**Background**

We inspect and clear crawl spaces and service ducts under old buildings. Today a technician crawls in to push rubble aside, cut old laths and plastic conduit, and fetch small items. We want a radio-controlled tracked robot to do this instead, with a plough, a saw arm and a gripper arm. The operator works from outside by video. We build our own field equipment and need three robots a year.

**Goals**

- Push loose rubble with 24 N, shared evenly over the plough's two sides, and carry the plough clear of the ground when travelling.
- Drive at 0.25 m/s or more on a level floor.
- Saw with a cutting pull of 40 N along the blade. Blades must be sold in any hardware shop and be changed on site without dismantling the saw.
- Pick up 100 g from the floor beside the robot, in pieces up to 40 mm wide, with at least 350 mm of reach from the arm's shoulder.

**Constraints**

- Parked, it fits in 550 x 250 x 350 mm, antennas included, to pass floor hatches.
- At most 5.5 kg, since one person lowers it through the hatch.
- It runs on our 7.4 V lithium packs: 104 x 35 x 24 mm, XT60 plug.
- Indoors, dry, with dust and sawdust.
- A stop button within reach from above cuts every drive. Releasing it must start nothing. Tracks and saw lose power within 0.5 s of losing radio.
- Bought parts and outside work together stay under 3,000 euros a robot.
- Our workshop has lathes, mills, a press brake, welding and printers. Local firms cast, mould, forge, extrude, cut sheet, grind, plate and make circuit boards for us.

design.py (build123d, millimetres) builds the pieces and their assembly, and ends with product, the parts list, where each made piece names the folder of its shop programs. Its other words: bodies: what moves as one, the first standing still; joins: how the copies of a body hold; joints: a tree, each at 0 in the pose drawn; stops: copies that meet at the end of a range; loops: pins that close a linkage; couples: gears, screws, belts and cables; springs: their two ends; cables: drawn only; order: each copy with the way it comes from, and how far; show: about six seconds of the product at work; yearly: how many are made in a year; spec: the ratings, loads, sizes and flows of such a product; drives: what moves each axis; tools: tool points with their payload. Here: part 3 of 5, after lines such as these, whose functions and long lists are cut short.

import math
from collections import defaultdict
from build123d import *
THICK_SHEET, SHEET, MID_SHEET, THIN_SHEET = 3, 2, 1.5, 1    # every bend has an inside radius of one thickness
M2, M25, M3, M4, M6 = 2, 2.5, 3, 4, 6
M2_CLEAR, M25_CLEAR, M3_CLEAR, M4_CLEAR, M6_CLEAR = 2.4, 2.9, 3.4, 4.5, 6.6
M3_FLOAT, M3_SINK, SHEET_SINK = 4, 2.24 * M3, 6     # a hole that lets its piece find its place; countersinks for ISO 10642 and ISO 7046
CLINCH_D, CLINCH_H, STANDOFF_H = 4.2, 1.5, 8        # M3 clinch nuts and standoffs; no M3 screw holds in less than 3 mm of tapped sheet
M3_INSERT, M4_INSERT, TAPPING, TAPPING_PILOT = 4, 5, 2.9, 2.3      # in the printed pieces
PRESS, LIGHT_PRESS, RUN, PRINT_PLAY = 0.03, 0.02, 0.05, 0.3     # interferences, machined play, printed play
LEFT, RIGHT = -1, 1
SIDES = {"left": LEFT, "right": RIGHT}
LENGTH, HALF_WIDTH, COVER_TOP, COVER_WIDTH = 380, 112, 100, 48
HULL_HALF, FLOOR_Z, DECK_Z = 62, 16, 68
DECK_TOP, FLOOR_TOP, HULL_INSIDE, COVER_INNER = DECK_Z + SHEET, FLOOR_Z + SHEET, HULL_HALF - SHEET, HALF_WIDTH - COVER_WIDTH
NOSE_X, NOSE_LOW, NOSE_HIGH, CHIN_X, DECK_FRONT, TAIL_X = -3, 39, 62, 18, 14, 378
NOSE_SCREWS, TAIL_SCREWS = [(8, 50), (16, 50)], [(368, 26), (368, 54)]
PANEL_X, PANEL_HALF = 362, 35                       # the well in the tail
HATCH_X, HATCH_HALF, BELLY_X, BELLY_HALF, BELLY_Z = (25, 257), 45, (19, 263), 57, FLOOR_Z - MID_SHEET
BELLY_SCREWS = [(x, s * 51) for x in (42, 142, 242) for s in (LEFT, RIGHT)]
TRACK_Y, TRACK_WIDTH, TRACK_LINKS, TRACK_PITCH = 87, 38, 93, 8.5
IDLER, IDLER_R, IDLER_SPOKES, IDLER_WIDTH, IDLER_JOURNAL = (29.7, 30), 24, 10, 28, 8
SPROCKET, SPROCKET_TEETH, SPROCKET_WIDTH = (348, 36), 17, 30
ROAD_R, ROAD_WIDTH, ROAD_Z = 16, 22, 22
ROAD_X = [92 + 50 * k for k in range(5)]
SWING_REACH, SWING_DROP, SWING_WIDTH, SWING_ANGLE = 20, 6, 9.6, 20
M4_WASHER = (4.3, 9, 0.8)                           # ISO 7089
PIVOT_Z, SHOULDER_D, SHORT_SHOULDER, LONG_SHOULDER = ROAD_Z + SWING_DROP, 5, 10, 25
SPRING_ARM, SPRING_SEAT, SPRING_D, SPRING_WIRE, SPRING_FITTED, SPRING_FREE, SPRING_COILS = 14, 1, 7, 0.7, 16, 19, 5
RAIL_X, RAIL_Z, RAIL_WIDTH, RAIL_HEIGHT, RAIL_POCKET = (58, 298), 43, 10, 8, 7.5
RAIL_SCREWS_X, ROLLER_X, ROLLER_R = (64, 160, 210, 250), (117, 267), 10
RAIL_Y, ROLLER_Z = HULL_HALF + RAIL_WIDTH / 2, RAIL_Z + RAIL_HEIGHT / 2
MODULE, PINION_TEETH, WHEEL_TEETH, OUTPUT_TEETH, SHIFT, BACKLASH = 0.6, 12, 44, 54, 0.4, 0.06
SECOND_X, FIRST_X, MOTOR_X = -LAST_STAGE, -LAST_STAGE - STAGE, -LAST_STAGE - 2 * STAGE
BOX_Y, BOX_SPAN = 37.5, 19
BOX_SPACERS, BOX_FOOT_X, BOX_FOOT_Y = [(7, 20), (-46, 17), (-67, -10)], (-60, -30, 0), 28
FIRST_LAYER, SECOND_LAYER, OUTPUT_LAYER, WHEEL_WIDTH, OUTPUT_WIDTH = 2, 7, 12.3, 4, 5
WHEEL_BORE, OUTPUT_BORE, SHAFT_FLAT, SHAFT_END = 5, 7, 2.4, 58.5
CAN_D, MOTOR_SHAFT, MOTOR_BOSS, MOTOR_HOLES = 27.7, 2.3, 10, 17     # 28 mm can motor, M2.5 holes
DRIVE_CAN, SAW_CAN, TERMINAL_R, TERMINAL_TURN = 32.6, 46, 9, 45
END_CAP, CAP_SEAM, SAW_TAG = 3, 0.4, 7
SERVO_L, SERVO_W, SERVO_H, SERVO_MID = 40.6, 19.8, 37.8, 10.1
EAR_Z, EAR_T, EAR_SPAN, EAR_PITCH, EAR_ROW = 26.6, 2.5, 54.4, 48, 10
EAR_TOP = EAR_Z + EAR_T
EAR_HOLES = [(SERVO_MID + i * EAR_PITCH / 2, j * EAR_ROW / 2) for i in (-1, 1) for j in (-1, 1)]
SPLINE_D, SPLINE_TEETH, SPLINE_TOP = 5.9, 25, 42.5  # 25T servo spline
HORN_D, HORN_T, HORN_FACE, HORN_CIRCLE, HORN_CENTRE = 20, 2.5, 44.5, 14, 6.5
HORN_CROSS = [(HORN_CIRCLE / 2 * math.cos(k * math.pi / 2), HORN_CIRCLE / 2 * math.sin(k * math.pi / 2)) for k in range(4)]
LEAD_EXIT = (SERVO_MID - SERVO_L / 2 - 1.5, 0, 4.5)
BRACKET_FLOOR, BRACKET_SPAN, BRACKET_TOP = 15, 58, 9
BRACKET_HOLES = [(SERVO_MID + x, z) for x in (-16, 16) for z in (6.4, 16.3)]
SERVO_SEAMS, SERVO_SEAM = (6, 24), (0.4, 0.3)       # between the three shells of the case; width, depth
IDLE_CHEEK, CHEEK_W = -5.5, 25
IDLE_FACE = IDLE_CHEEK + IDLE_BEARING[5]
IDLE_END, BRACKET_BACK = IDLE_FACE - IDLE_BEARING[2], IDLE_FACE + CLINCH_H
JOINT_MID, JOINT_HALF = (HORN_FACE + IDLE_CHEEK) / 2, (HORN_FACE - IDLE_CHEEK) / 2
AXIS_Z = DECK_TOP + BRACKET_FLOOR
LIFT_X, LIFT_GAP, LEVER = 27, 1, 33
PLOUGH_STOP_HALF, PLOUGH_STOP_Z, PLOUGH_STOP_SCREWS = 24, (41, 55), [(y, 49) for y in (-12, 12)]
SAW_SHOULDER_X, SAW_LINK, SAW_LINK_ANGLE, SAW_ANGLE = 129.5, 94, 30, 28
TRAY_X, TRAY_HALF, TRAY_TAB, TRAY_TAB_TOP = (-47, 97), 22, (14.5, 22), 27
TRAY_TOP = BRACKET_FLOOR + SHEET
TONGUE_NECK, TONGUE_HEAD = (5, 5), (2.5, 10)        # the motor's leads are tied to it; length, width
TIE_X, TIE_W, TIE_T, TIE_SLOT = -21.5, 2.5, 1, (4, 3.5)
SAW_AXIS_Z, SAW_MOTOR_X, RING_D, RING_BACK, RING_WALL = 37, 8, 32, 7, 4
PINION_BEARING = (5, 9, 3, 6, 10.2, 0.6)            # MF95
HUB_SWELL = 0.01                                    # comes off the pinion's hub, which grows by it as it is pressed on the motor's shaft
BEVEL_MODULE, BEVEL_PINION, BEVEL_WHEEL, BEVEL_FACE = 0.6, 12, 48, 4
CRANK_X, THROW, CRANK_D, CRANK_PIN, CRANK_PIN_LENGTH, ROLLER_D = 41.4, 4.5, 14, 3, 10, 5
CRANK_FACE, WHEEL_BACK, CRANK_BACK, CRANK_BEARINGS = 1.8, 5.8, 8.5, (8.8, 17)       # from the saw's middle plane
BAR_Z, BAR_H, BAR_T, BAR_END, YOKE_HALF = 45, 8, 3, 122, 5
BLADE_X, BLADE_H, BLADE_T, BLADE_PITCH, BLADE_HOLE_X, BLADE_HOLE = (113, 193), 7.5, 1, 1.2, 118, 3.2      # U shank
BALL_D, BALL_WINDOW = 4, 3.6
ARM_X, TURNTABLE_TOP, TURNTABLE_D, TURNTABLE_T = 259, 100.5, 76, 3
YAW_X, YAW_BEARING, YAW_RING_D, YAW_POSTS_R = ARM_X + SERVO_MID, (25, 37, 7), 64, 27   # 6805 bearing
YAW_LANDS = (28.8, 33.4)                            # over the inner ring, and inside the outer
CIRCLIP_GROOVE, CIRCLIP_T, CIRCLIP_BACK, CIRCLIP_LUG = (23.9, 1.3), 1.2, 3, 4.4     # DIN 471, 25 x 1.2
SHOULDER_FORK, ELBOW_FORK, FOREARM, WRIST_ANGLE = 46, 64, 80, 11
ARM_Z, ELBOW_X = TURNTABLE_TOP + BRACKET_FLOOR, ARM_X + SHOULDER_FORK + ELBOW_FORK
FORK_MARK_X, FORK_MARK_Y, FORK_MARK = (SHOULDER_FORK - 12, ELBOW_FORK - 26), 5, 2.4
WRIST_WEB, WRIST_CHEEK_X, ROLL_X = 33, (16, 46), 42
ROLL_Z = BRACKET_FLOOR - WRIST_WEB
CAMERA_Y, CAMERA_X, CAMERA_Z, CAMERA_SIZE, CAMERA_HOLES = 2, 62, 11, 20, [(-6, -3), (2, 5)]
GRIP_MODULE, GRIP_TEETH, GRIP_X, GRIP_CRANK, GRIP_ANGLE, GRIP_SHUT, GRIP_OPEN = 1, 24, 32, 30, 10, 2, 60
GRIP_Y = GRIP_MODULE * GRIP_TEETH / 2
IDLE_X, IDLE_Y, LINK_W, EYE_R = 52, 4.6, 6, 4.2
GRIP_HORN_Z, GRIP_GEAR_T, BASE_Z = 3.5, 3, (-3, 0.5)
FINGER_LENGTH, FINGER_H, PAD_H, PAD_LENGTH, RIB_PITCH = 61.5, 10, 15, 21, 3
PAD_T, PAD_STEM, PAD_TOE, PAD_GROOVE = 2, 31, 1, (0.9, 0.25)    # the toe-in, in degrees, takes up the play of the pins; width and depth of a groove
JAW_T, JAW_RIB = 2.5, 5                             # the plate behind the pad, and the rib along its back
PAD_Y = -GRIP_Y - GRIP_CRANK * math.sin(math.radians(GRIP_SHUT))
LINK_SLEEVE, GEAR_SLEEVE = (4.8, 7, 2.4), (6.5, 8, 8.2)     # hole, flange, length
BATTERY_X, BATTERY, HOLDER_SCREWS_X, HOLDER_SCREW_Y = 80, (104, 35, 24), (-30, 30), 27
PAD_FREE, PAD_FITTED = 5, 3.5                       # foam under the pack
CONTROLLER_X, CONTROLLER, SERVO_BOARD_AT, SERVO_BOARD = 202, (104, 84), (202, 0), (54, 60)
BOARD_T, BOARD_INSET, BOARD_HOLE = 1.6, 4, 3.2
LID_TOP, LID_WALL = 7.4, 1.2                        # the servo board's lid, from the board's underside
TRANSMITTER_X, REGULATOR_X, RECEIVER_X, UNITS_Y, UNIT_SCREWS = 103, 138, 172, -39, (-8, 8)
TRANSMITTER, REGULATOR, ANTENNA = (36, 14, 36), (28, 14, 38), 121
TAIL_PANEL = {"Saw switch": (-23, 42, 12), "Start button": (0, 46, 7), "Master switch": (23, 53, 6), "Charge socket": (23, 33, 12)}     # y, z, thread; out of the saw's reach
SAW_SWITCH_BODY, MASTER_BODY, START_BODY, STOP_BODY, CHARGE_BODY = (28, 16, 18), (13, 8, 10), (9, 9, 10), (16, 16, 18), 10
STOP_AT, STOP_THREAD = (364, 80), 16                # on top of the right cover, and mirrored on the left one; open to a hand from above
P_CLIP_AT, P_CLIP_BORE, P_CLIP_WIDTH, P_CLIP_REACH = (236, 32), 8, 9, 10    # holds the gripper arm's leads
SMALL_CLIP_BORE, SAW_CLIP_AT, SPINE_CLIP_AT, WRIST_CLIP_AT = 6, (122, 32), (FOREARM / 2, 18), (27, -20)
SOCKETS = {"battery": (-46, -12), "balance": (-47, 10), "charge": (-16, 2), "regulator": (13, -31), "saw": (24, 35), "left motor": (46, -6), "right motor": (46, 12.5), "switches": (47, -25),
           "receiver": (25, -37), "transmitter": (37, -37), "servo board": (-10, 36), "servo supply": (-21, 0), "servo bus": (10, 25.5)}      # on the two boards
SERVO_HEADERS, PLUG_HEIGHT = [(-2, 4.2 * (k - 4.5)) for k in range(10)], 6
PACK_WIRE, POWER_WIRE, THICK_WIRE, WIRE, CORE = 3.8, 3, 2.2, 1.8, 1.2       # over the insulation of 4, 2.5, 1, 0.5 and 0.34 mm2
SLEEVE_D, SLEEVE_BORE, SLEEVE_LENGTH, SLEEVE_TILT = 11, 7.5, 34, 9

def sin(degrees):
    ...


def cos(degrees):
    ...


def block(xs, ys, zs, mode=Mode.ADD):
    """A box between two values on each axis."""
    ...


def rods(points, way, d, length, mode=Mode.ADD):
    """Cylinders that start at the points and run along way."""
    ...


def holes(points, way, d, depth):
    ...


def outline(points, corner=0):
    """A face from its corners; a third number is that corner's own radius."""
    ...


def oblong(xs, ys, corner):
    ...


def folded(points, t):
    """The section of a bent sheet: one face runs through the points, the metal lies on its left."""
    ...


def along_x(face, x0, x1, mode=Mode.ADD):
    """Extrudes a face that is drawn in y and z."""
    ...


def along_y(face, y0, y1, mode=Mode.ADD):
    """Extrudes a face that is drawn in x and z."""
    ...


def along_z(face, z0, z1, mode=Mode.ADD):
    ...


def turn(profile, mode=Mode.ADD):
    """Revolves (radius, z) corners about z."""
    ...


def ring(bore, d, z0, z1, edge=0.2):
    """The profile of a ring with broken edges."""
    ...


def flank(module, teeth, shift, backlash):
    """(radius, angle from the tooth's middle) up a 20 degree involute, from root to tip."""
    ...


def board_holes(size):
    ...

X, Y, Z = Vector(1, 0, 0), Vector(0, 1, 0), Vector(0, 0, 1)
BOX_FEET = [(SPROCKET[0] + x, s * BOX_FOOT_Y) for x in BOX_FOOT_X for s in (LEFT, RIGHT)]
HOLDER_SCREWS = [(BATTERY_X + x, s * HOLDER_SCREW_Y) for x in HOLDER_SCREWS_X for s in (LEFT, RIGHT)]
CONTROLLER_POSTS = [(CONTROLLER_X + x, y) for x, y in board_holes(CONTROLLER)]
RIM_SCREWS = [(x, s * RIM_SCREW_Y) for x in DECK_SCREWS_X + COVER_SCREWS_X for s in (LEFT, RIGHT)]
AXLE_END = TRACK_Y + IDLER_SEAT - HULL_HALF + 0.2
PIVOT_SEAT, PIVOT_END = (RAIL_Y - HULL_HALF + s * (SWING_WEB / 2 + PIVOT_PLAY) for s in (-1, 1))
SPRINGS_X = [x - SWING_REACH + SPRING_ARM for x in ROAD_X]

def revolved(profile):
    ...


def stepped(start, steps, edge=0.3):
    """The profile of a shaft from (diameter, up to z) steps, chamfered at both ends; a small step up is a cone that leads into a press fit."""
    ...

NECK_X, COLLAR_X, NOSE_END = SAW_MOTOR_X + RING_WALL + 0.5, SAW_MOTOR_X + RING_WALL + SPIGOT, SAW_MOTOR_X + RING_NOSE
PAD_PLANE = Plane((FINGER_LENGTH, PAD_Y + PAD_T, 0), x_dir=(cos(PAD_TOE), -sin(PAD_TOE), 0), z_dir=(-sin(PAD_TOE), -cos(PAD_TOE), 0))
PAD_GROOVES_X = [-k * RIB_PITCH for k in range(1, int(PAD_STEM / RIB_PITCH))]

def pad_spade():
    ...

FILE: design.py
def make_finger():
    """The left finger, about its crank pin; turned over, it is the right one."""
    eye, pad_x = (IDLE_X - GRIP_X, IDLE_Y - GRIP_Y), FINGER_LENGTH - PAD_LENGTH
    face = lambda x: (x, PAD_Y + PAD_T + (FINGER_LENGTH - x) * sin(PAD_TOE) / cos(PAD_TOE))
    with BuildPart() as finger:
        with BuildSketch() as plan:
            add(outline([(-1, -4.1), (eye[0] - 2, eye[1] - 3.8), face(eye[0] + 5), face(FINGER_LENGTH - 3), (FINGER_LENGTH - 3, PAD_Y + 6, 3), (pad_x - 6, PAD_Y + 11, 12), (1, 4.1)]))
            with Locations((0, 0), eye):
                Circle(EYE_R + 0.1)
        along_z(plan.sketch, -FINGER_H / 2, FINGER_H / 2)
        extrude(PAD_PLANE * pad_spade(), amount=JAW_T, dir=-PAD_PLANE.z_dir)
        for s in (-1, 1):
            beside_rib = oblong((-PAD_STEM, JAW_RIB), (s * JAW_RIB / 2, s * PAD_H), 2)
            extrude(PAD_PLANE.offset(-JAW_T) * beside_rib, amount=PAD_H, dir=-PAD_PLANE.z_dir, mode=Mode.SUBTRACT)
        holes([(0, 0, -FINGER_H / 2), (*eye, -FINGER_H / 2)], Z, M3_INSERT, FINGER_H)
    return finger.part


def pad_blank():
    with BuildPart() as blank:
        with BuildSketch():
            add([pad_spade(), oblong((-PAD_STEM, -PAD_LENGTH / 2), (-FINGER_H / 2, FINGER_H / 2), 1)])
        extrude(amount=PAD_T)
    return blank.part


def make_finger_pad():
    width, depth = PAD_GROOVE
    with BuildPart() as pad:
        add(pad_blank())
        for x in PAD_GROOVES_X:
            block((x - width / 2, x + width / 2), (-PAD_H, PAD_H), (PAD_T - depth, PAD_T), Mode.SUBTRACT)
    return pad.part


def sleeve_profile(hole, flange, length):
    r = (hole - RUN) / 2
    return [(1.55, 0), (r - 0.1, 0), (r, 0.1), (r, length), (flange / 2, length), (flange / 2, length + 0.8), (1.55, length + 0.8)]


def make_link_sleeve():
    return revolved(sleeve_profile(*LINK_SLEEVE))


def make_gear_sleeve():
    return revolved(sleeve_profile(*GEAR_SLEEVE))


# ---------------------------------------------------------------- electrics
HOLDER_TOP = PAD_FITTED + BATTERY[2] + THIN_SHEET


def make_battery_holder():
    t, half, end = THIN_SHEET, BATTERY[1] / 2 + 0.3 + THIN_SHEET, BATTERY[0] / 2 + 0.3 + THIN_SHEET
    foot, reach = HOLDER_SCREW_Y + 5, HOLDER_SCREWS_X[1] + 8
    with BuildPart() as holder:
        along_x(folded([(foot, t), (half, t), (half, HOLDER_TOP), (-half, HOLDER_TOP), (-half, t), (-foot, t)], t), -reach, reach)
        along_y(folded([(end, HOLDER_TOP - 10), (end, HOLDER_TOP), (-end, HOLDER_TOP), (-end, HOLDER_TOP - 10)], t), -8, 8)
        holes([(x, s * HOLDER_SCREW_Y, 0) for x in HOLDER_SCREWS_X for s in (-1, 1)], Z, CLINCH_D, t)
        holes([(x, 0, HOLDER_TOP) for x in (-20, 20)], -Z, 20, t)
    return holder.part


def make_battery_pad():
    with BuildPart() as pad:
        with BuildSketch():
            RectangleRounded(BATTERY[0], BATTERY[1], 2)
        extrude(amount=PAD_FREE)
    return pad.part


def bare_board(size):
    with BuildPart() as board:
        with BuildSketch():
            Rectangle(*size)
            with Locations(*board_holes(size)):
                Circle(BOARD_HOLE / 2, mode=Mode.SUBTRACT)
        extrude(amount=BOARD_T)
    return board.part


def make_controller_board():
    return bare_board(CONTROLLER)


def make_servo_board():
    return bare_board(SERVO_BOARD)


def make_servo_board_lid():
    """The board's own screws hold it. Each plug is pushed in through a window of its own, and fills it."""
    x, y, t = SERVO_BOARD[0] / 2, SERVO_BOARD[1] / 2, LID_WALL
    posts = [(*spot, BOARD_T) for spot in board_holes(SERVO_BOARD)]
    windows = [(spot, (8, 3)) for spot in SERVO_HEADERS] + [(SOCKETS["servo supply"], (8.4, 16.4)), (SOCKETS["servo bus"], (10.4, 5))]
    with BuildPart() as lid:
        along_z(oblong((-x, x), (-y, y), 2), BOARD_T, LID_TOP)
        along_z(oblong((t - x, x - t), (t - y, y - t), 1), BOARD_T, LID_TOP - t, Mode.SUBTRACT)
        rods(posts, Z, 7, LID_TOP - BOARD_T)
        holes(posts, Z, M3_CLEAR, LID_TOP - BOARD_T)
        for (u, v), (length, width) in windows:
            block((u - length / 2, u + length / 2), (v - width / 2, v + width / 2), (BOARD_T, LID_TOP), Mode.SUBTRACT)
    return lid.part


# ---------------------------------------------------------------- bought units
def make_servo_case():
    with BuildPart() as case:
        with BuildSketch():
            with Locations((SERVO_MID, 0)):
                RectangleRounded(SERVO_L, SERVO_W, 1.5)
        extrude(amount=SERVO_H - 2.8)
        chamfer(case.edges().group_by(Axis.Z)[-1], 0.8)
        with BuildSketch(Plane.XY.offset(EAR_Z)):
            with Locations((SERVO_MID, 0)):
                RectangleRounded(EAR_SPAN, SERVO_W - 1.2, 1.5)
            with Locations(*EAR_HOLES):
                Circle(M3_CLEAR / 2, mode=Mode.SUBTRACT)
        extrude(amount=EAR_T)
        with BuildSketch(Plane.XY.offset(SERVO_H - 2.8)):
            with Locations((6, 0)):
                SlotCenterToCenter(12, 13)
        extrude(amount=2.8)
        with BuildSketch() as seam:
            with Locations((SERVO_MID, 0)):
                Rectangle(SERVO_L + 1, SERVO_W + 1)
                RectangleRounded(SERVO_L - 2 * SERVO_SEAM[1], SERVO_W - 2 * SERVO_SEAM[1], 1.2, mode=Mode.SUBTRACT)
        for z in SERVO_SEAMS:
            along_z(seam.sketch, z, z + SERVO_SEAM[0], Mode.SUBTRACT)
        block((LEAD_EXIT[0], 0), (-2.2, 2.2), (LEAD_EXIT[2] - 1.5, LEAD_EXIT[2] + 1.5))
        for s in (-1, 1):                           # label recesses
            block((SERVO_MID - 13, SERVO_MID + 13), (s * (SERVO_W / 2 - 0.3), s * SERVO_W), (8, 22), Mode.SUBTRACT)
        holes([(SERVO_MID + i * 17.3, j * 7, 0) for i in (-1, 1) for j in (-1, 1)], Z, 3.6, 1)
        holes([(0, 0, SERVO_H)], -Z, SPLINE_D + 0.1, 5)
    return case.part


def spline(grow=0.0):
    return outline([((SPLINE_D / 2 - 0.25 * (k % 2) + grow) * cos(180 * k / SPLINE_TEETH), (SPLINE_D / 2 - 0.25 * (k % 2) + grow) * sin(180 * k / SPLINE_TEETH)) for k in range(2 * SPLINE_TEETH)])


def make_servo_output():
    with BuildPart() as output:
        rods([(0, 0, SERVO_H - 5)], Z, SPLINE_D, 5.3)
        along_z(spline(), SERVO_H + 0.3, SPLINE_TOP)
        holes([(0, 0, SPLINE_TOP)], -Z, M3, 6)
    return output.part


def horn_hub():
    rods([(0, 0, SERVO_H + 0.7)], Z, 9, HORN_FACE - SERVO_H - 0.7)
    along_z(spline(0.01), SERVO_H, SPLINE_TOP, Mode.SUBTRACT)
    holes([(0, 0, HORN_FACE)], -Z, 3.2, 3)


def make_disc_horn():
    with BuildPart() as horn:
        rods([(0, 0, HORN_FACE)], -Z, HORN_D, HORN_T)
        horn_hub()
        holes([(x, y, HORN_FACE) for x, y in HORN_CROSS], -Z, M3, HORN_T)
    return horn.part


def make_lever_horn():
    with BuildPart() as horn:
        along_z(outline([(-6, -6, 5), (LEVER + 4, -4, 3.5), (LEVER + 4, 4, 3.5), (-6, 6, 5)]), HORN_FACE - 4, HORN_FACE)
        horn_hub()
        holes([(LEVER, 0, HORN_FACE)], -Z, M3, 4)
    return horn.part


def can_motor(length, flux_ring, terminal_turn, tag=3):
    r = CAN_D / 2
    with BuildPart() as can:
        turn([(1.2, 2.5), (MOTOR_BOSS / 2, 2.5), (MOTOR_BOSS / 2, 0), (r, 0, 1), (r, -length, 0.8), (MOTOR_BOSS / 2, -length), (MOTOR_BOSS / 2, -length - 2), (0, -length - 2), (0, -8), (1.2, -8)])
        if flux_ring:
            turn([(r - 1, -9), (r + 1.3, -9), (r + 1.3, -14.5), (r + 0.9, -15), (r + 1.3, -15.5), (r + 1.3, -21), (r - 1, -21)])
        turn(ring(CAN_D - 2 * CAP_SEAM, CAN_D + 1, END_CAP - length, END_CAP + CAP_SEAM - length, 0.1), Mode.SUBTRACT)
        with Locations((0, 0, -length - tag / 2)):
            with PolarLocations(TERMINAL_R, 2, terminal_turn):
                Box(0.5, 2.8, tag)
        for s in (-1, 1):                           # vents
            along_x(outline([(-6, 7 - length), (6, 7 - length), (6, 10.5 - length), (-6, 10.5 - length)], 1.5), *sorted((s * (r - 2.5), s * r)), Mode.SUBTRACT)
        holes([(0, s * MOTOR_HOLES / 2, 0) for s in (-1, 1)], -Z, M25, 5)
    return can.part


def motor_rotor(length):
    return revolved(stepped(-8, [(MOTOR_SHAFT, length)], 0.2))


def bevel_gear(teeth, mate, shift, body):
    """Straight bevel teeth about z, with the cones' apex at the origin and a tooth on +x."""
    cone, r = math.atan2(teeth, mate), BEVEL_MODULE * teeth / 2
    side = flank(BEVEL_MODULE, teeth / math.cos(cone), shift, 0.1)
    back_r, length = r / math.cos(cone), r / math.sin(cone)
    side = [(side[0][0] - 0.3, side[0][1])] + side
    section = Plane((r, 0, length * math.cos(cone)), x_dir=(math.cos(cone), 0, -math.sin(cone)), z_dir=(math.sin(cone), 0, math.cos(cone)))
    points = [section.from_local_coords((q * math.cos(a) - back_r, s * q * math.sin(a))) for s in (1, -1) for q, a in side[::s]]
    tooth = Solid.make_loft([Wire.make_polygon([p * f for p in points]) for f in (1, 1 - BEVEL_FACE / length)], ruled=True)
    heel = section.from_local_coords((BEVEL_MODULE * (shift - 1.25), 0))
    toe = heel * (1 - BEVEL_FACE / length)
    with BuildPart() as gear:
        turn(body((toe.X * 0.995, toe.Z), (heel.X * 0.995, heel.Z)))
        with PolarLocations(0, teeth):
            add(tooth)
    return gear.part


def make_bevel_pinion():
    """Its hub runs in the motor ring's bearing; pressed on until its shoulder meets that, it stands at its mounting distance."""
    bore, hub, shoulder = (MOTOR_SHAFT - LIGHT_PRESS) / 2, (PINION_BEARING[0] - HUB_SWELL) / 2, CRANK_X - NOSE_END - PINION_BEARING[5]
    return bevel_gear(BEVEL_PINION, BEVEL_WHEEL, SHIFT, lambda toe, heel: [(bore, toe[1]), toe, heel, (hub + 0.4, shoulder), (hub, shoulder), (hub, 20.7), (hub - 0.3, 21), (bore, 21)])


def make_bevel_wheel():
    return bevel_gear(BEVEL_WHEEL, BEVEL_PINION, -SHIFT, lambda toe, heel: [(CRANK_D / 2, toe[1]), toe, heel, (heel[0] - 0.3, WHEEL_BACK), (CRANK_D / 2, WHEEL_BACK)])


def make_blade():
    (back, tip), low, top = BLADE_X, BAR_Z - BLADE_H / 2, BAR_Z + BLADE_H / 2
    teeth = [p for k in range(54) for p in ((back + 12 + k * BLADE_PITCH, low), (back + 13 + k * BLADE_PITCH, low + 0.6))]     # they cut on the pull
    with BuildPart() as blade:
        along_z(outline([(back, low, 1.6), *teeth, (tip - 3, low), (tip, low + 2, 1), (tip - 2, top, 3), (back, top, 1.6)]), -BLADE_T, 0)
        holes([(BLADE_HOLE_X, BAR_Z, 0)], -Z, BLADE_HOLE, BLADE_T)
    return blade.part


def make_lock_ball():
    with BuildPart() as ball:
        Sphere(BALL_D / 2)
    return ball.part


def cable_tie(inside, head_at, width=TIE_W, t=TIE_T, tail=0):
    """A tie drawn tight round a face; its head stands on the loop at head_at, toward +y."""
    x, y = head_at
    with BuildPart() as tie:
        with BuildSketch() as loop:
            add(inside)
            offset(amount=t)
            add(inside, mode=Mode.SUBTRACT)
        along_z(loop.sketch, -width / 2, width / 2)
        block((x - 0.8 * width, x + 0.8 * width), (y + 0.2, y + 1.4 * width), (-0.8 * width, 0.8 * width))
        if tail:
            block((x - t / 2, x + t / 2), (y + width, y + tail), (-width / 2, width / 2))
    return tie.part


def round_and_edge(r, half, low):
    """What a tie takes in: a round of radius r, and below it an edge of sheet that is twice half wide."""
    lean = math.degrees(math.acos(r / math.hypot(half, low)) + math.atan2(half, -low))
    x, y = r * sin(lean), -r * cos(lean)
    with BuildSketch() as inside:
        with BuildLine():
            Polyline((-x, y), (-half, low), (half, low), (x, y))
            ThreePointArc((x, y), (0, r), (-x, y))
        make_face()
    return inside.face()


def make_cable_tie():
    """Round the motor and, through two slots, the tray."""
    return cable_tie(round_and_edge(CAN_D / 2, CAN_D / 2, BRACKET_FLOOR - SAW_AXIS_Z), (0, CAN_D / 2), tail=7)


def make_lead_tie():
    """Round the saw motor's leads and the tray's tongue."""
    half = TONGUE_NECK[1] / 2
    return cable_tie(outline([(-half, -THICK_WIRE, 1), (half, -THICK_WIRE, 1), (half, SHEET), (-half, SHEET)]), (0, SHEET))


SLEEVE_RISE = SLEEVE_D / 2 + CHEEK_W / 2 + 0.6      # at the tie, above the upper arm's middle


def make_sleeve_tie():
    """Round the lead sleeve and through the upper hole of the fork's far cheek."""
    return cable_tie(round_and_edge(SLEEVE_D / 2, SHEET / 2, FORK_MARK_Y + 0.75 - SLEEVE_RISE), (0, SLEEVE_D / 2), 1.8, 0.8)


def make_camera():
    with BuildPart() as camera:
        with BuildSketch():
            RectangleRounded(CAMERA_SIZE, CAMERA_SIZE, 2)
        extrude(amount=7)
        turn([(0, 7), (8, 7), (6, 12), (6, 15), (7, 15), (7, 21, 0.8), (5, 21), (3, 19.5), (0, 20)])
        holes([(x, y, 0) for x, y in CAMERA_HOLES], Z, M2, 5)
    return camera.part


def make_battery():
    with BuildPart() as pack:
        Box(*BATTERY, align=(Align.CENTER, Align.CENTER, Align.MIN))
        fillet(pack.edges(), 2)
    return pack.part

def unit_case(size):
    """An electronic unit that stands on the deck, with two threads in its underside."""
    with BuildPart() as unit:
        Box(*size, align=(Align.CENTER, Align.CENTER, Align.MIN))
        fillet(unit.edges().filter_by(lambda e: e.center().Z > 0), 1.2)
        holes([(x, 0, 0) for x in UNIT_SCREWS], Z, M3, 6)
    return unit.part


SMA_D, SMA_LENGTH = 6.35, 7                         # SMA socket, 1/4-36


def make_transmitter():
    with BuildPart() as unit:
        add(unit_case(TRANSMITTER))
        rods([(0, 0, TRANSMITTER[2])], Z, SMA_D, SMA_LENGTH)
        for z in range(8, 30, 4):
            block((-14, 14), (-TRANSMITTER[1] / 2, 1 - TRANSMITTER[1] / 2), (z, z + 1.5), Mode.SUBTRACT)
    return unit.part


def make_rod_antenna():
    return revolved([(SMA_D / 2, 0), (4.4, 0), (4.4, 16), (4, 16.5), (4.4, 17), (4.3, 48), (2.7, 72), (2.3, ANTENNA, 1.8), (0, ANTENNA), (0, SMA_LENGTH), (SMA_D / 2, SMA_LENGTH)])


def make_receiver():
    """A radio module that leans on its foot, with its shield can toward the nose."""
    with BuildPart() as unit:
        add(unit_case((24, 16, 8)))
        along_y(outline([(5, 7), (7, 7), (-5, 51), (-7, 50.5)]), -8, 8)
        along_y(outline([(2, 18), (-5, 44), (-8.5, 43), (-1.5, 17)]), -6.5, 6.5)
    return unit.part


def make_whip_antenna():
    with BuildPart() as whip:
        turn([(0, -4), (M3 / 2, -4), (M3 / 2, 0), (3, 0), (3, 8), (1.2, 14), (0, 14)])
        start = Vector(0, 0, 12)
        for lean in range(11, 24, 2):               # the wire bows forward
            rods([start], (-sin(lean), 0, cos(lean)), 0.9 - lean / 100, 36)
            start += Vector(-sin(lean), 0, cos(lean)) * 34
    return whip.part


def toggle_switch(neck, body, lever):
    """The panel's face is z = 0."""
    with BuildPart() as switch:
        block((-body[0] / 2, body[0] / 2), (-body[1] / 2, body[1] / 2), (-SHEET - body[2], -SHEET))
        for s in (-1, 1):
            block((s * body[0] / 3 - 0.4, s * body[0] / 3 + 0.4), (-neck / 4, neck / 4), (-SHEET - body[2] - 4, -SHEET - body[2]))
        turn([(0, -SHEET), (neck / 2, -SHEET), (neck / 2, 6), (neck / 5, 6), (neck / 4, lever, neck / 5), (0, lever)])
    return switch.part


def make_stop_button():
    """A latching mushroom button; the panel's face is z = 0."""
    r, (across, _, depth) = STOP_THREAD / 2, STOP_BODY
    with BuildPart() as button:
        turn([(0, -SHEET - depth), (r - 1, -SHEET - depth), (r - 1, -10), (r, -10), (r, 0), (r + 2, 0), (r + 2, 3), (5, 3), (5, 10), (12, 10), (12, 15, 3), (6, 18, 8), (0, 18)])
        for s in (-1, 1):
            block((s * across / 3 - 0.4, s * across / 3 + 0.4), (-1.4, 1.4), (-SHEET - depth - 4, -SHEET - depth))
    return button.part


def make_start_button():
    """A push button that springs back; the panel's face is z = 0."""
    r, (across, _, depth) = TAIL_PANEL["Start button"][2] / 2, START_BODY
    with BuildPart() as button:
        turn([(0, -SHEET - depth), (across / 2, -SHEET - depth), (across / 2, -SHEET), (r, -SHEET), (r, 5), (1.5, 5), (1.5, 7), (3, 7), (3, 11, 1), (0, 11)])
        for s in (-1, 1):
            block((s * across / 3 - 0.4, s * across / 3 + 0.4), (-1, 1), (-SHEET - depth - 4, -SHEET - depth))
    return button.part


CHARGE_PINS = [(i * 2.2, j * 2.2) for i in (-1, 1) for j in (-1, 1)]


def make_charge_socket():
    """GX12 with four sunk contacts; the panel's face is z = 0."""
    r = TAIL_PANEL["Charge socket"][2] / 2
    with BuildPart() as inlet:
        turn([(0, -CHARGE_BODY), (r, -CHARGE_BODY), (r, 0), (r + 1.5, 0), (r + 1.5, 1.5), (r, 1.5), (r, 7), (0, 7)])
        rods([(x, y, -CHARGE_BODY) for x, y in CHARGE_PINS], -Z, 1.2, 4)
        holes([(x, y, 7) for x, y in CHARGE_PINS], -Z, 1.4, 6)
        block((r - 1.2, r), (-0.6, 0.6), (2, 7), Mode.SUBTRACT)
    return inlet.part


def hexagon(d, across, height, collar=0):
    with BuildPart() as nut:
        with BuildSketch():
            RegularPolygon(across / 2, 6, major_radius=False)
        extrude(amount=height)
        turn([(0, 0), (across / 2, 0), (across * 0.58, 0.08 * across), (across * 0.58, height - 0.08 * across), (across / 2, height), (0, height)], Mode.INTERSECT)
        if collar:
            turn([(0, height), (across * 0.47, height), (across * 0.4, height + collar), (0, height + collar)])
        holes([(0, 0, 0)], Z, d, height + collar)
    return nut.part


def grommet(bore, hole, t):
    a, b = bore / 2, hole / 2
    return revolved([(a, 1.5, 0.7), (b + 1.5, 1.5, 0.7), (b + 1.5, 0), (b, 0), (b, -t), (b + 1.5, -t), (b + 1.5, -t - 1.5, 0.7), (a, -t - 1.5, 0.7)])


def tube(bore, d, z0, z1):
    return revolved([(bore / 2, z0), (d / 2, z0), (d / 2, z1), (bore / 2, z1)])


def bearing_outer(size):
    """Of a flanged bearing, with the two shields, which lie below the faces. The flange's face is z = 0."""
    _, d, width, inner, flange, t = size
    r, lip, shield, sunk = d / 2, d / 2 - 0.6, inner / 2 + 0.05, 0.2
    return revolved([(shield, -sunk), (lip, -sunk), (lip, 0), (flange / 2, 0), (flange / 2, -t), (r, -t), (r, 0.3 - width), (r - 0.3, -width), (lip, -width), (lip, sunk - width), (shield, sunk - width)])


def bearing_inner(size):
    return tube(size[0], size[3], -size[2], 0)


def make_yaw_bearing_outer():
    """With its two seals, which lie below the faces."""
    _, d, width = YAW_BEARING
    with BuildPart() as outer:
        turn(ring(YAW_LANDS[1], d, 0, width, 0.3))
        turn(ring(YAW_LANDS[0] + 0.1, d - 1, 0.4, width - 0.4))
    return outer.part


def make_circlip():
    r, gap, lug, eye = CIRCLIP_GROOVE[0] / 2, 2, 4.5, 2
    with BuildPart() as clip:
        with BuildSketch():
            Circle(r + CIRCLIP_LUG)
            Rectangle(2 * r, 2 * (gap + lug), align=(Align.MIN, Align.CENTER), mode=Mode.INTERSECT)
            with Locations((-0.7, 0)):
                Circle(r + CIRCLIP_BACK - 0.7)
            Circle(r, mode=Mode.SUBTRACT)
            Rectangle(2 * r, 2 * gap, align=(Align.MIN, Align.CENTER), mode=Mode.SUBTRACT)
            with Locations(*[(r + 1.5, s * (gap + lug / 2)) for s in (-1, 1)]):
                Circle(eye / 2, mode=Mode.SUBTRACT)
        extrude(amount=CIRCLIP_T)
    return clip.part


def make_clinch_nut():
    return revolved([(M3 / 2, -0.9), (CLINCH_D / 2, -0.9), (CLINCH_D / 2, 0), (3.15, 0), (3.15, CLINCH_H), (M3 / 2, CLINCH_H)])


def lead_clip(bore):
    r, strap = bore / 2, 1
    with BuildPart() as clip:
        rods([(-P_CLIP_WIDTH / 2, P_CLIP_REACH, r + strap)], X, bore + 2 * strap, P_CLIP_WIDTH)
        block((-P_CLIP_WIDTH / 2, P_CLIP_WIDTH / 2), (-4, P_CLIP_REACH - 1), (0, 2 * strap))
        holes([(-P_CLIP_WIDTH / 2, P_CLIP_REACH, r + strap)], X, bore, P_CLIP_WIDTH)
        holes([(0, 0, 0)], Z, M3_CLEAR, 2 * strap)
    return clip.part


def make_e_clip():
    with BuildPart() as clip:
        rods([(0, 0, 0)], Z, 7, 0.6)
        holes([(0, 0, 0)], Z, 3.2, 0.6)
        along_z(outline([(0, -1.35), (4, -1.7), (4, 1.7), (0, 1.35)]), 0, 0.6, Mode.SUBTRACT)
    return clip.part


PAN_HEADS = {M2: (4, 1.6), M25: (5, 2.1), TAPPING: (5.5, 2.4), M3: (5.6, 2.4), M4: (8, 3.1)}


def shank(d, length, top=0):
    return [(0, -length), (0.385 * d, -length), (d / 2, 0.12 * d - length), (d / 2, top)]


def socket(across, top, depth):
    with BuildSketch() as key:
        RegularPolygon(across / 2, 6, major_radius=False)
    along_z(key.sketch, top - depth, top, Mode.SUBTRACT)


def pan_screw(d, length):
    head, height = PAN_HEADS[d]
    point = [(0, -length), (0.3, -length), (d / 2, 0.8 * d - length), (d / 2, 0)] if d == TAPPING else shank(d, length)
    with BuildPart() as screw:
        turn([*point, (head / 2, 0), (head / 2, 0.45 * height), (0.42 * head, 0.8 * height), (0.29 * head, height), (0, height)])
        for a, b in ((0.26 * head, 0.06 * head), (0.06 * head, 0.26 * head)):
            block((-a, a), (-b, b), (0.4 * height, height), Mode.SUBTRACT)
    return screw.part


def button_screw(length):
    with BuildPart() as screw:
        turn([*shank(M3, length), (2.85, 0), (2.85, 0.25), (2.3, 1), (1.3, 1.65), (0, 1.65)])
        socket(2, 1.65, 1)
    return screw.part


def cap_screw(d, length, head, key):
    with BuildPart() as screw:
        turn([*shank(d, length), (head / 2, 0), (head / 2, 0.9 * d), (head / 2 - 0.1 * d, d), (0, d)])
        socket(key, d, 0.55 * d)
    return screw.part


def set_screw(length):
    """ISO 4026, M3; z = 0 is its top face."""
    with BuildPart() as screw:
        turn([*shank(M3, length), (0, 0)])
        socket(1.5, 0, 1.5)
    return screw.part


def sunk_screw(length):
    with BuildPart() as screw:
        turn([*shank(M3, length, (M3 - M3_SINK) / 2), (M3_SINK / 2, 0), (0, 0)])
        socket(2, 0, 1.3)
    return screw.part


def flat_screw(length):
    """ISO 7046, M3; z = 0 is the rim of its countersink."""
    with BuildPart() as screw:
        turn([*shank(M3, length, (M3 - SHEET_SINK) / 2), (2.75, 2.75 - SHEET_SINK / 2), (2.75, 0), (0, 0)])
        for a, b in ((1.4, 0.35), (0.35, 1.4)):
            block((-a, a), (-b, b), (-1.1, 0), Mode.SUBTRACT)
    return screw.part


def shoulder_screw(length):
    """The end of its shoulder is z = 0."""
    with BuildPart() as screw:
        turn([*shank(M4, 8), (SHOULDER_D / 2, 0), (SHOULDER_D / 2, length), (4.5, length), (4.5, length + 3.6), (4.1, length + 4), (0, length + 4)])
        socket(2.5, length + 4, 2.2)
    return screw.part


# ---------------------------------------------------------------- layout, in the order of assembly
PLACES, BODIES = defaultdict(list), defaultdict(list, hull=[])
ORDER, JOINS, JOINTS, COUPLES, STOPS, SPRINGS, LOOPS, DRIVES = [], [], [], [], [], [], [], []
HOME, HULL = Location(), "hull"


def frame(origin, x, z):
    return Location(Plane(origin, x_dir=x, z_dir=z))


def point(at, p=(0, 0, 0)):
    return [round(v, 4) for v in (at * Pos(*p)).position]


def way(at, direction=Z):
    return [round(v, 6) for v in (at * Pos(*direction)).position - at.position]


def facing(at, points, direction):
    """Places in the frame at, with their z along direction."""
    return [at * Location(Plane(p, z_dir=direction)) for p in points]


def copy(piece, at, body):
    PLACES[piece].append(at)
    BODIES[body].append(f"{piece}-{len(PLACES[piece])}")
    return BODIES[body][-1]


def put(steps, names, direction, travel=40):
    steps.append({"put": list(names), "from": list(direction), "travel": travel})


def fit(steps, piece, at, body=HULL, direction=None, travel=40):
    """One copy, which comes along its own z unless a direction is given."""
    name = copy(piece, at, body)
    put(steps, [name], way(at) if direction is None else direction, travel)
    return name


def fit_all(steps, piece, places, body=HULL, travel=25):
    """Several copies side by side, along their z."""
    names = [copy(piece, at, body) for at in places]
    put(steps, names, way(places[0]), travel)
    return names


def screws(steps, piece, at, points, direction, body=HULL):
    return fit_all(steps, piece, facing(at, points, direction), body, travel=SCREW_LENGTH[piece] + 1)


def group(name, steps):
    ORDER.append({"group": name, "steps": steps})
    return ["@" + name]


def press(*pairs):
    JOINS.extend([a, b, "press"] for a, b in pairs)


def with_inserts(piece, at, body, insert, *rows):
    """A piece with its inserts, as a group; returns the piece's name and the group's. The places of one row face one way."""
    aside = []
    name = fit(aside, piece, at, body)
    for places in rows:
        press(*[(one, name) for one in fit_all(aside, insert, places, body, 10)])
    return name, group(name.lower(), aside)


def fit_clinched(steps, piece, at, body, *rows, direction=None, travel=40, ears=()):
    """A sheet piece that comes with its clinch nuts, and with nut plates for the servos at ears. A row is the nuts' points on the sheet, and the way that they stand out from it."""
    name, ready = with_inserts(piece, at, body, "Clinch nut", *[facing(at, *row) for row in rows])
    for servo_at, opening in ears:
        for s in (-1, 1):
            JOINS.append([fit(ORDER[-1]["steps"], "Nut plate", servo_at * Pos(SERVO_MID + s * EAR_PITCH / 2, 0, EAR_Z - SHEET - THICK_SHEET), body, opening, 25), name, "glue"])
    put(steps, ready, way(at) if direction is None else direction, travel)
    return name


def fit_bearing(steps, kind, at, seat, fixed, turning):
    """A flanged bearing, pressed into seat as far as its flange."""
    rings = [copy(f"{kind} bearing outer", at, fixed), copy(f"{kind} bearing inner", at, turning)]
    put(steps, rings, way(at), 8)
    press((rings[0], seat))


def tie_on(steps, piece, at, body, *others):
    name = copy(piece, at, body)
    steps.append({"put": [name], "in_place": "tied"})
    JOINS.extend([name, other, "tie"] for other in others)


def lock_nuts(steps, at, points, direction, body=HULL, travel=6):
    fit_all(steps, "Lock nut M3", facing(at, points, direction), body, travel)


def hinge(name, on, moves, at, axis, limits=None, **more):
    JOINTS.append({"name": name, "type": "hinge", "on": on, "moves": moves, "at": at, "axis": list(axis), **({"range": limits} if limits else {}), **more})


PAN_SCREWS = {f"Screw M{d:g}x{n}": (d, n) for d, n in ((M2, 6), (M25, 4), (M3, 5), (M3, 6), (M3, 8), (M3, 10), (M3, 12), (M3, 14), (M4, 10))}
SCREW_LENGTH = {**{name: size[1] for name, size in PAN_SCREWS.items()}, "Button screw M3x6": 6, "Button screw M3x8": 8, "Button screw M3x20": 20, "Cap screw M2.5x8": 8, "Cap screw M3x8": 8, "Cap screw M4x8": 8,
                "Cap screw M4x20": 20, "Sunk screw M3x8": 8, "Flat screw M3x10": 10, "Tapping screw": 13, "Short tapping screw": 9.5}
# Stall torque in N m and speed in degrees a second; half of stall is the rating.
SERVOS = {"Heavy servo": (3.92, 300), "Standard servo": (0.94, 315), "Light servo": (0.54, 330)}


def seat_bracket(steps, servo_at, body, screw, turned=False):
    """A servo bracket and the four screws in its floor. The nut in its back stands outward, and the idle bearing's inner ring is screwed against it."""
    at = servo_at * Pos(2 * SERVO_MID, 0, 0) * Rot(0, 0, 180) if turned else servo_at
    fit_clinched(steps, "Servo bracket", at, body, ([(2 * SERVO_MID * turned, 0, BRACKET_BACK)], -Z), direction=way(at, Y), ears=[(at, way(at, Y))])
    screws(steps, screw, at, [(x, SHEET - BRACKET_FLOOR, z) for x, z in BRACKET_HOLES], Y, body)
    return way(at, Y)


def bolt_ears(steps, at, body, screw, top):
    screws(steps, screw, at, [(x, y, top) for x, y in EAR_HOLES], Z, body)


def seat_servo(steps, kind, at, body, moves, angle, direction, bolted=True):
    """A servo whose output stands at angle to its long end."""
    unit = [copy(kind, at, body), copy(kind + " output", at * Rot(0, 0, angle), moves)]
    put(steps, unit, direction, 50)
    if bolted:
        bolt_ears(steps, at, body, "Screw M3x8", EAR_TOP)
    return unit


def seat_horn(steps, at, angle, moves, in_fork=False):
    """Under a fork, the centre screw comes last."""
    fit(steps, "Disc horn", at * Rot(0, 0, angle), moves, travel=10)
    if not in_fork:
        screws(steps, "Screw M3x6", at, [(0, 0, HORN_FACE)], Z, moves)


def seat_bearing(steps, at, cheek, body, moves):
    """The flanged bearing of a fork, pressed in from between the cheeks."""
    fit_bearing(steps, "Idle", at * Pos(0, 0, IDLE_FACE), cheek, moves, body)


def close_joint(steps, at, angle, body, moves):
    screws(steps, "Screw M3x5", at * Rot(0, 0, angle), [(x, y, HORN_FACE + SHEET) for x, y in HORN_CROSS], Z, moves)
    screws(steps, "Screw M3x8", at, [(0, 0, IDLE_END)], -Z, body)
    screws(steps, "Screw M3x6", at, [(0, 0, HORN_FACE)], Z, moves)


def servo_drive(name, kind, unit, count=1):
    stall, speed = SERVOS[kind]
    DRIVES.append({"joint": name, "by": unit, "rated": count * stall / 2, "peak": count * stall, "speed": speed})


def across(s, x, w, z, spin=0):
    """A place w from the middle on side s, with its z pointing outward."""
    return frame((x, s * w, z), X, s * Y) * Rot(0, 0, spin)


def upright(x, y, z):
    """A place for what is drawn in side view."""
    return frame((x, y, z), X, -Y)


# Gearboxes
def build_gearbox(side, s):
    steps, (x0, z0) = [], SPROCKET
    output, second, first, rotor = (f"{side} {part}" for part in ("sprocket", "second shaft", "first shaft", "rotor"))
    at = lambda x, z, spin=0, up=0: across(s, x0 + x, BOX_Y + z, z0 + up, spin)
    bushes = (("Large bush", 0), ("Small bush", SECOND_X), ("Small bush", FIRST_X))
    shafts = []
    for name, x, wheel, layer, body in (("First shaft", FIRST_X, "Gear wheel", FIRST_LAYER, first), ("Second shaft", SECOND_X, "Gear wheel", SECOND_LAYER, second), ("Output shaft", 0, "Output wheel", OUTPUT_LAYER, output)):
        aside = []
        pair = fit(aside, name, at(x, 0, 180 / PINION_TEETH * bool(x)), body), fit(aside, wheel, at(x, layer), body, -s * Y, 20)
        press(pair)
        shafts.append((pair, group(body, aside)))
    aside = []
    outer = fit(aside, "Gearbox outer plate", upright(x0, s * (BOX_Y + BOX_SPAN + MID_SHEET / 2) + MID_SHEET / 2, z0))
    press(*[(fit(aside, name, at(x, BOX_SPAN) * Rot(180, 0, 0), travel=10), outer) for name, x in bushes])
    JOINS.append([fit(aside, "Shaft seal", at(0, BOX_SPAN + MID_SHEET), travel=10), outer, "glue"])
    lid = group(f"{side} outer plate", aside)
    feet = [(x, s * (BOX_FOOT_Y - BOX_Y), FLOOR_TOP + MID_SHEET - z0) for x in BOX_FOOT_X]
    inner = fit_clinched(steps, f"{side.title()} gearbox plate", Pos(x0, s * BOX_Y, z0), HULL, (feet, Z))
    press(*[(fit(steps, name, at(x, 0), travel=10), inner) for name, x in bushes])
    motor = [copy("Drive motor", at(MOTOR_X, -MID_SHEET), HULL), copy("Drive motor rotor", at(MOTOR_X, -MID_SHEET), rotor)]
    put(steps, motor, -s * Y)
    fit_all(steps, "Screw M2.5x4", [at(MOTOR_X, 0, up=k * MOTOR_HOLES / 2) for k in (-1, 1)])
    pinion = fit(steps, "Motor pinion", at(MOTOR_X, FIRST_LAYER - 0.5, 180 / PINION_TEETH), rotor)
    press((pinion, motor[1]))
    for _, shaft in shafts:
        put(steps, shaft, s * Y)
    fit_all(steps, "Gearbox pillar", [at(x, 0, up=z) for x, z in BOX_SPACERS])
    fit_all(steps, "Button screw M3x6", [at(x, -MID_SHEET, up=z) * Rot(180, 0, 0) for x, z in BOX_SPACERS], travel=7)
    put(steps, lid, s * Y, 50)
    fit_all(steps, "Button screw M3x6", [at(x, BOX_SPAN + MID_SHEET, up=z) for x, z in BOX_SPACERS])
    (first_shaft, first_wheel), (second_shaft, second_wheel), (_, output_wheel) = (pair for pair, _ in shafts)
    for name, body, x in ((f"{side} track", output, 0), (second, second, SECOND_X), (first, first, FIRST_X), (rotor, rotor, MOTOR_X)):
        hinge(name, HULL, body, point(at(x, BOX_SPAN / 2)), -Y)
    COUPLES.extend([{"follows": second, "drive": f"{side} track", "ratio": -OUTPUT_TEETH / PINION_TEETH, "between": [second_shaft, output_wheel]},
                    {"follows": first, "drive": second, "ratio": -WHEEL_TEETH / PINION_TEETH, "between": [first_shaft, second_wheel]},
                    {"follows": rotor, "drive": first, "ratio": -WHEEL_TEETH / PINION_TEETH, "between": [pinion, first_wheel]}])
    DRIVES.append({"joint": f"{side} track", "by": motor, "rated": 0.4, "peak": 1.2, "speed": 890})    # 9000 rpm, 26 mN m at stall, 77% through three stages
    return group(f"{side} gearbox", steps)


def build_running_gear(steps, side, s):
    rail = fit(steps, "Spring rail", Pos(0, s * RAIL_Y, RAIL_Z), direction=s * Y)
    fit_all(steps, "Screw M3x14", [across(s, x, HULL_HALF + RAIL_WIDTH, ROLLER_Z) for x in RAIL_SCREWS_X])
    for k, x in enumerate(ROAD_X, 1):
        arm, wheel, pivot_x, seat = f"{side} swing arm {k}", f"{side} road wheel {k}", x - SWING_REACH, (SPRINGS_X[k - 1], s * RAIL_Y, PIVOT_Z + SPRING_SEAT)
        spring = fit(steps, "Suspension spring", Pos(*seat), direction=-Z)
        axle_at = across(s, x, RAIL_Y + SWING_WIDTH / 2, ROAD_Z)
        lever, ready = with_inserts("Swing arm", upright(pivot_x, s * RAIL_Y, PIVOT_Z), arm, "Insert M4", [axle_at])
        on_pivot = lambda w: across(s, pivot_x, w, PIVOT_Z)
        fit(ORDER[-1]["steps"], "Pivot bush", on_pivot(HULL_HALF), direction=-s * Y, travel=12)
        put(steps, ready, -Z)
        fit(steps, "Washer M4", on_pivot(HULL_HALF + PIVOT_END))
        fit(steps, "Cap screw M4x20", on_pivot(HULL_HALF + PIVOT_END + M4_WASHER[2]))
        fit(steps, "Washer M4", on_pivot(HULL_INSIDE) * Rot(180, 0, 0), travel=10)
        fit(steps, "Lock nut M4", on_pivot(HULL_INSIDE - M4_WASHER[2]) * Rot(180, 0, 0), travel=10)
        fit(steps, "Road wheel", across(s, x, TRACK_Y, ROAD_Z), wheel)
        fit(steps, "Long shoulder screw", axle_at, arm)
        hinge(arm, HULL, arm, [pivot_x, s * RAIL_Y, PIVOT_Z], -Y, [0, SWING_ANGLE])
        hinge(wheel, arm, wheel, [x, s * TRACK_Y, ROAD_Z], -Y)
        STOPS.extend({"joint": arm, "at": end, "between": [lever, rail]} for end in (0, SWING_ANGLE))
        SPRINGS.append({"copy": spring, "from": [arm, list(seat)], "to": [HULL, [*seat[:2], seat[2] + SPRING_FITTED]]})
    for k, x in enumerate(ROLLER_X, 1):
        roller = f"{side} roller {k}"
        fit(steps, "Return roller", across(s, x, HULL_HALF + RAIL_WIDTH + 0.2, ROLLER_Z), roller)
        fit(steps, "Short shoulder screw", across(s, x, HULL_HALF + RAIL_WIDTH, ROLLER_Z))
        hinge(roller, HULL, roller, [x, s * (HULL_HALF + RAIL_WIDTH + 5), ROLLER_Z], -Y)
    at = lambda w: across(s, IDLER[0], w, IDLER[1])
    fit(steps, "Idler axle", at(HULL_HALF))
    fit(steps, "Washer M6", at(HULL_INSIDE) * Rot(180, 0, 0), travel=15)
    fit(steps, "Lock nut M6", at(HULL_INSIDE - 1.6) * Rot(180, 0, 0), travel=15)
    idler = fit(steps, "Idler", at(TRACK_Y), f"{side} idler")
    fit(steps, "Hub washer", at(HULL_HALF + AXLE_END))
    fit(steps, "Cap screw M4x8", at(HULL_HALF + AXLE_END + 1))
    hinge(f"{side} idler", HULL, f"{side} idler", point(at(TRACK_Y)), -Y)
    return idler


def on_tail(name):
    return frame((PANEL_X, *TAIL_PANEL[name][:2]), Z, X)


def build_hull():
    steps, panel, gearboxes = [], [], {side: build_gearbox(side, s) for side, s in SIDES.items()}
    inside = lambda spots, w: [([(x, s * w, z) for x, z in spots], -s * Y) for s in (LEFT, RIGHT)]
    fit_clinched(steps, "Hull tub", HOME, HULL, ([(x, y, FLOOR_TOP) for x, y in BELLY_SCREWS], Z), ([(x, y, DECK_Z - SHEET) for x, y in RIM_SCREWS], -Z),
                 *inside([(x, ROLLER_Z) for x in RAIL_SCREWS_X], HULL_INSIDE))
    fit_clinched(steps, "Nose", HOME, HULL, *inside(NOSE_SCREWS, HULL_INSIDE - SHEET), ([(NOSE_X + SHEET, y, z) for y, z in PLOUGH_STOP_SCREWS], X), direction=-X)
    for s in (LEFT, RIGHT):
        fit_all(steps, "Screw M3x6", [across(s, x, HULL_HALF, z) for x, z in NOSE_SCREWS])
    idlers = {side: build_running_gear(steps, side, s) for side, s in SIDES.items()}
    for box in gearboxes.values():
        put(steps, box, X, 110)
    screws(steps, "Button screw M3x6", HOME, [(x, y, FLOOR_Z) for x, y in BOX_FEET], -Z)
    fit_clinched(panel, "Tail", HOME, HULL, *inside(TAIL_SCREWS, HULL_INSIDE - SHEET))
    for name in TAIL_PANEL:
        from_inside = name != "Charge socket"
        fit(panel, name, on_tail(name), direction=-X if from_inside else X)
        fit(panel, name + " nut", on_tail(name) if from_inside else on_tail(name) * Pos(0, 0, -SHEET) * Rot(180, 0, 0), travel=30)
    put(steps, group("tail panel", panel), X)
    for side, s in SIDES.items():
        fit_all(steps, "Screw M3x6", [across(s, x, HULL_HALF, z) for x, z in TAIL_SCREWS])
        sprocket = fit(steps, "Sprocket", across(s, SPROCKET[0], TRACK_Y, SPROCKET[1]), f"{side} sprocket")
        fit(steps, "Cap screw M3x8", across(s, SPROCKET[0], BOX_Y + SHAFT_END + 3, SPROCKET[1]), f"{side} sprocket")
        track = copy("Track", upright(0, s * TRACK_Y, 0), HULL)
        steps.append({"put": [track], "in_place": "opened"})
        COUPLES.append({"follows": f"{side} idler", "drive": f"{side} track", "between": [idlers[side], sprocket], "belt": track})
    return steps


def build_belly():
    steps = []
    plate = fit(steps, "Belly plate", HOME)
    press(*[(post, plate) for post in fit_all(steps, "Standoff", [Pos(x, y, BELLY_Z) for x, y in CONTROLLER_POSTS])])
    JOINS.append([fit(steps, "Battery pad", Pos(BATTERY_X, 0, FLOOR_Z)), plate, "glue"])
    fit(steps, "Battery", Pos(BATTERY_X, 0, FLOOR_Z + PAD_FITTED))
    fit_clinched(steps, "Battery holder", Pos(BATTERY_X, 0, FLOOR_Z), HULL, ([(x - BATTERY_X, y, THIN_SHEET) for x, y in HOLDER_SCREWS], Z))
    screws(steps, "Button screw M3x6", HOME, [(x, y, BELLY_Z) for x, y in HOLDER_SCREWS], -Z)
    fit(steps, "Controller board", CONTROLLER_AT)
    screws(steps, "Screw M3x6", CONTROLLER_AT, [(x, y, BOARD_T) for x, y in board_holes(CONTROLLER)], Z)
    return group("belly", steps)


CONTROLLER_AT, SERVO_BOARD_PLACE = Pos(CONTROLLER_X, 0, BELLY_Z + STANDOFF_H), Pos(*SERVO_BOARD_AT, DECK_Z + STANDOFF_H)
LIFT_SERVOS = {s: frame((LIFT_X, s * LIFT_GAP, AXIS_Z), -X, s * Y) for s in (LEFT, RIGHT)}
SAW_SHOULDER = upright(SAW_SHOULDER_X, JOINT_MID, AXIS_Z)
SAW_LINK_AT = frame((SAW_SHOULDER_X, 0, AXIS_Z), (-cos(SAW_LINK_ANGLE), 0, sin(SAW_LINK_ANGLE)), (sin(SAW_LINK_ANGLE), 0, cos(SAW_LINK_ANGLE)))
HEAD = frame(point(SAW_LINK_AT, (SAW_LINK, 0, 0)), (-cos(SAW_ANGLE), 0, sin(SAW_ANGLE)), (sin(SAW_ANGLE), 0, cos(SAW_ANGLE)))
SAW_PITCH, SAW_MOTOR = HEAD * upright(0, JOINT_MID, 0), HEAD * frame((SAW_MOTOR_X, 0, SAW_AXIS_Z), Y, X)
SHOULDER_TURN, PITCH_TURN = 180 - SAW_LINK_ANGLE, 180 + SAW_LINK_ANGLE - SAW_ANGLE
YAW = frame((YAW_X, 0, DECK_TOP - EAR_Z), Y, Z)
SHOULDER, ELBOW = upright(ARM_X, JOINT_MID, ARM_Z), frame((ELBOW_X, JOINT_MID, ARM_Z), Z, -Y)
WRIST_SERVO = frame((ELBOW_X, JOINT_MID, ARM_Z + FOREARM), -Z, -Y)
WRIST = frame((ELBOW_X, 0, ARM_Z + FOREARM), (-cos(WRIST_ANGLE), 0, sin(WRIST_ANGLE)), (sin(WRIST_ANGLE), 0, cos(WRIST_ANGLE)))
ROLL, GRIP = WRIST * frame((ROLL_X, SERVO_MID, ROLL_Z), -Y, X), WRIST * Pos(ROLL_X + HORN_FACE, SERVO_MID, ROLL_Z)
SLEEVE_TIE = frame((ARM_X + FORK_MARK_X[0], JOINT_HALF + SHEET / 2, ARM_Z + SLEEVE_RISE), Y, X)
SLEEVE = SLEEVE_TIE * Rot(-SLEEVE_TILT, 0, 0) * Pos(0, 0, -4)
DECK_CLIP, SAW_CLIP = Pos(*P_CLIP_AT, DECK_TOP), Pos(*SAW_CLIP_AT, DECK_TOP)
STOP_BUTTONS = {s: Pos(STOP_AT[0], s * STOP_AT[1], COVER_TOP) * Rot(0, 0, 90) for s in (LEFT, RIGHT)}
SPINE_CLIP, WRIST_CLIP = frame((ELBOW_X + BRACKET_FLOOR, SPINE_CLIP_AT[1], ARM_Z + SPINE_CLIP_AT[0]), Z, -X), WRIST * upright(WRIST_CLIP_AT[0], -JOINT_HALF - SHEET, WRIST_CLIP_AT[1])
LEAD_TIE = HEAD * frame((TRAY_X[0] - TONGUE_NECK[0] / 2, 0, TRAY_TOP), -Y, X)
GRIP_SERVO = GRIP * frame((GRIP_X, -GRIP_Y, GRIP_HORN_Z - HORN_FACE), Y, Z)


def fit_clip(steps, piece, at, body, screw="Screw M3x6"):
    fit(steps, piece, at, body)
    screws(steps, screw, at, [(0, 0, SHEET)], Z, body)
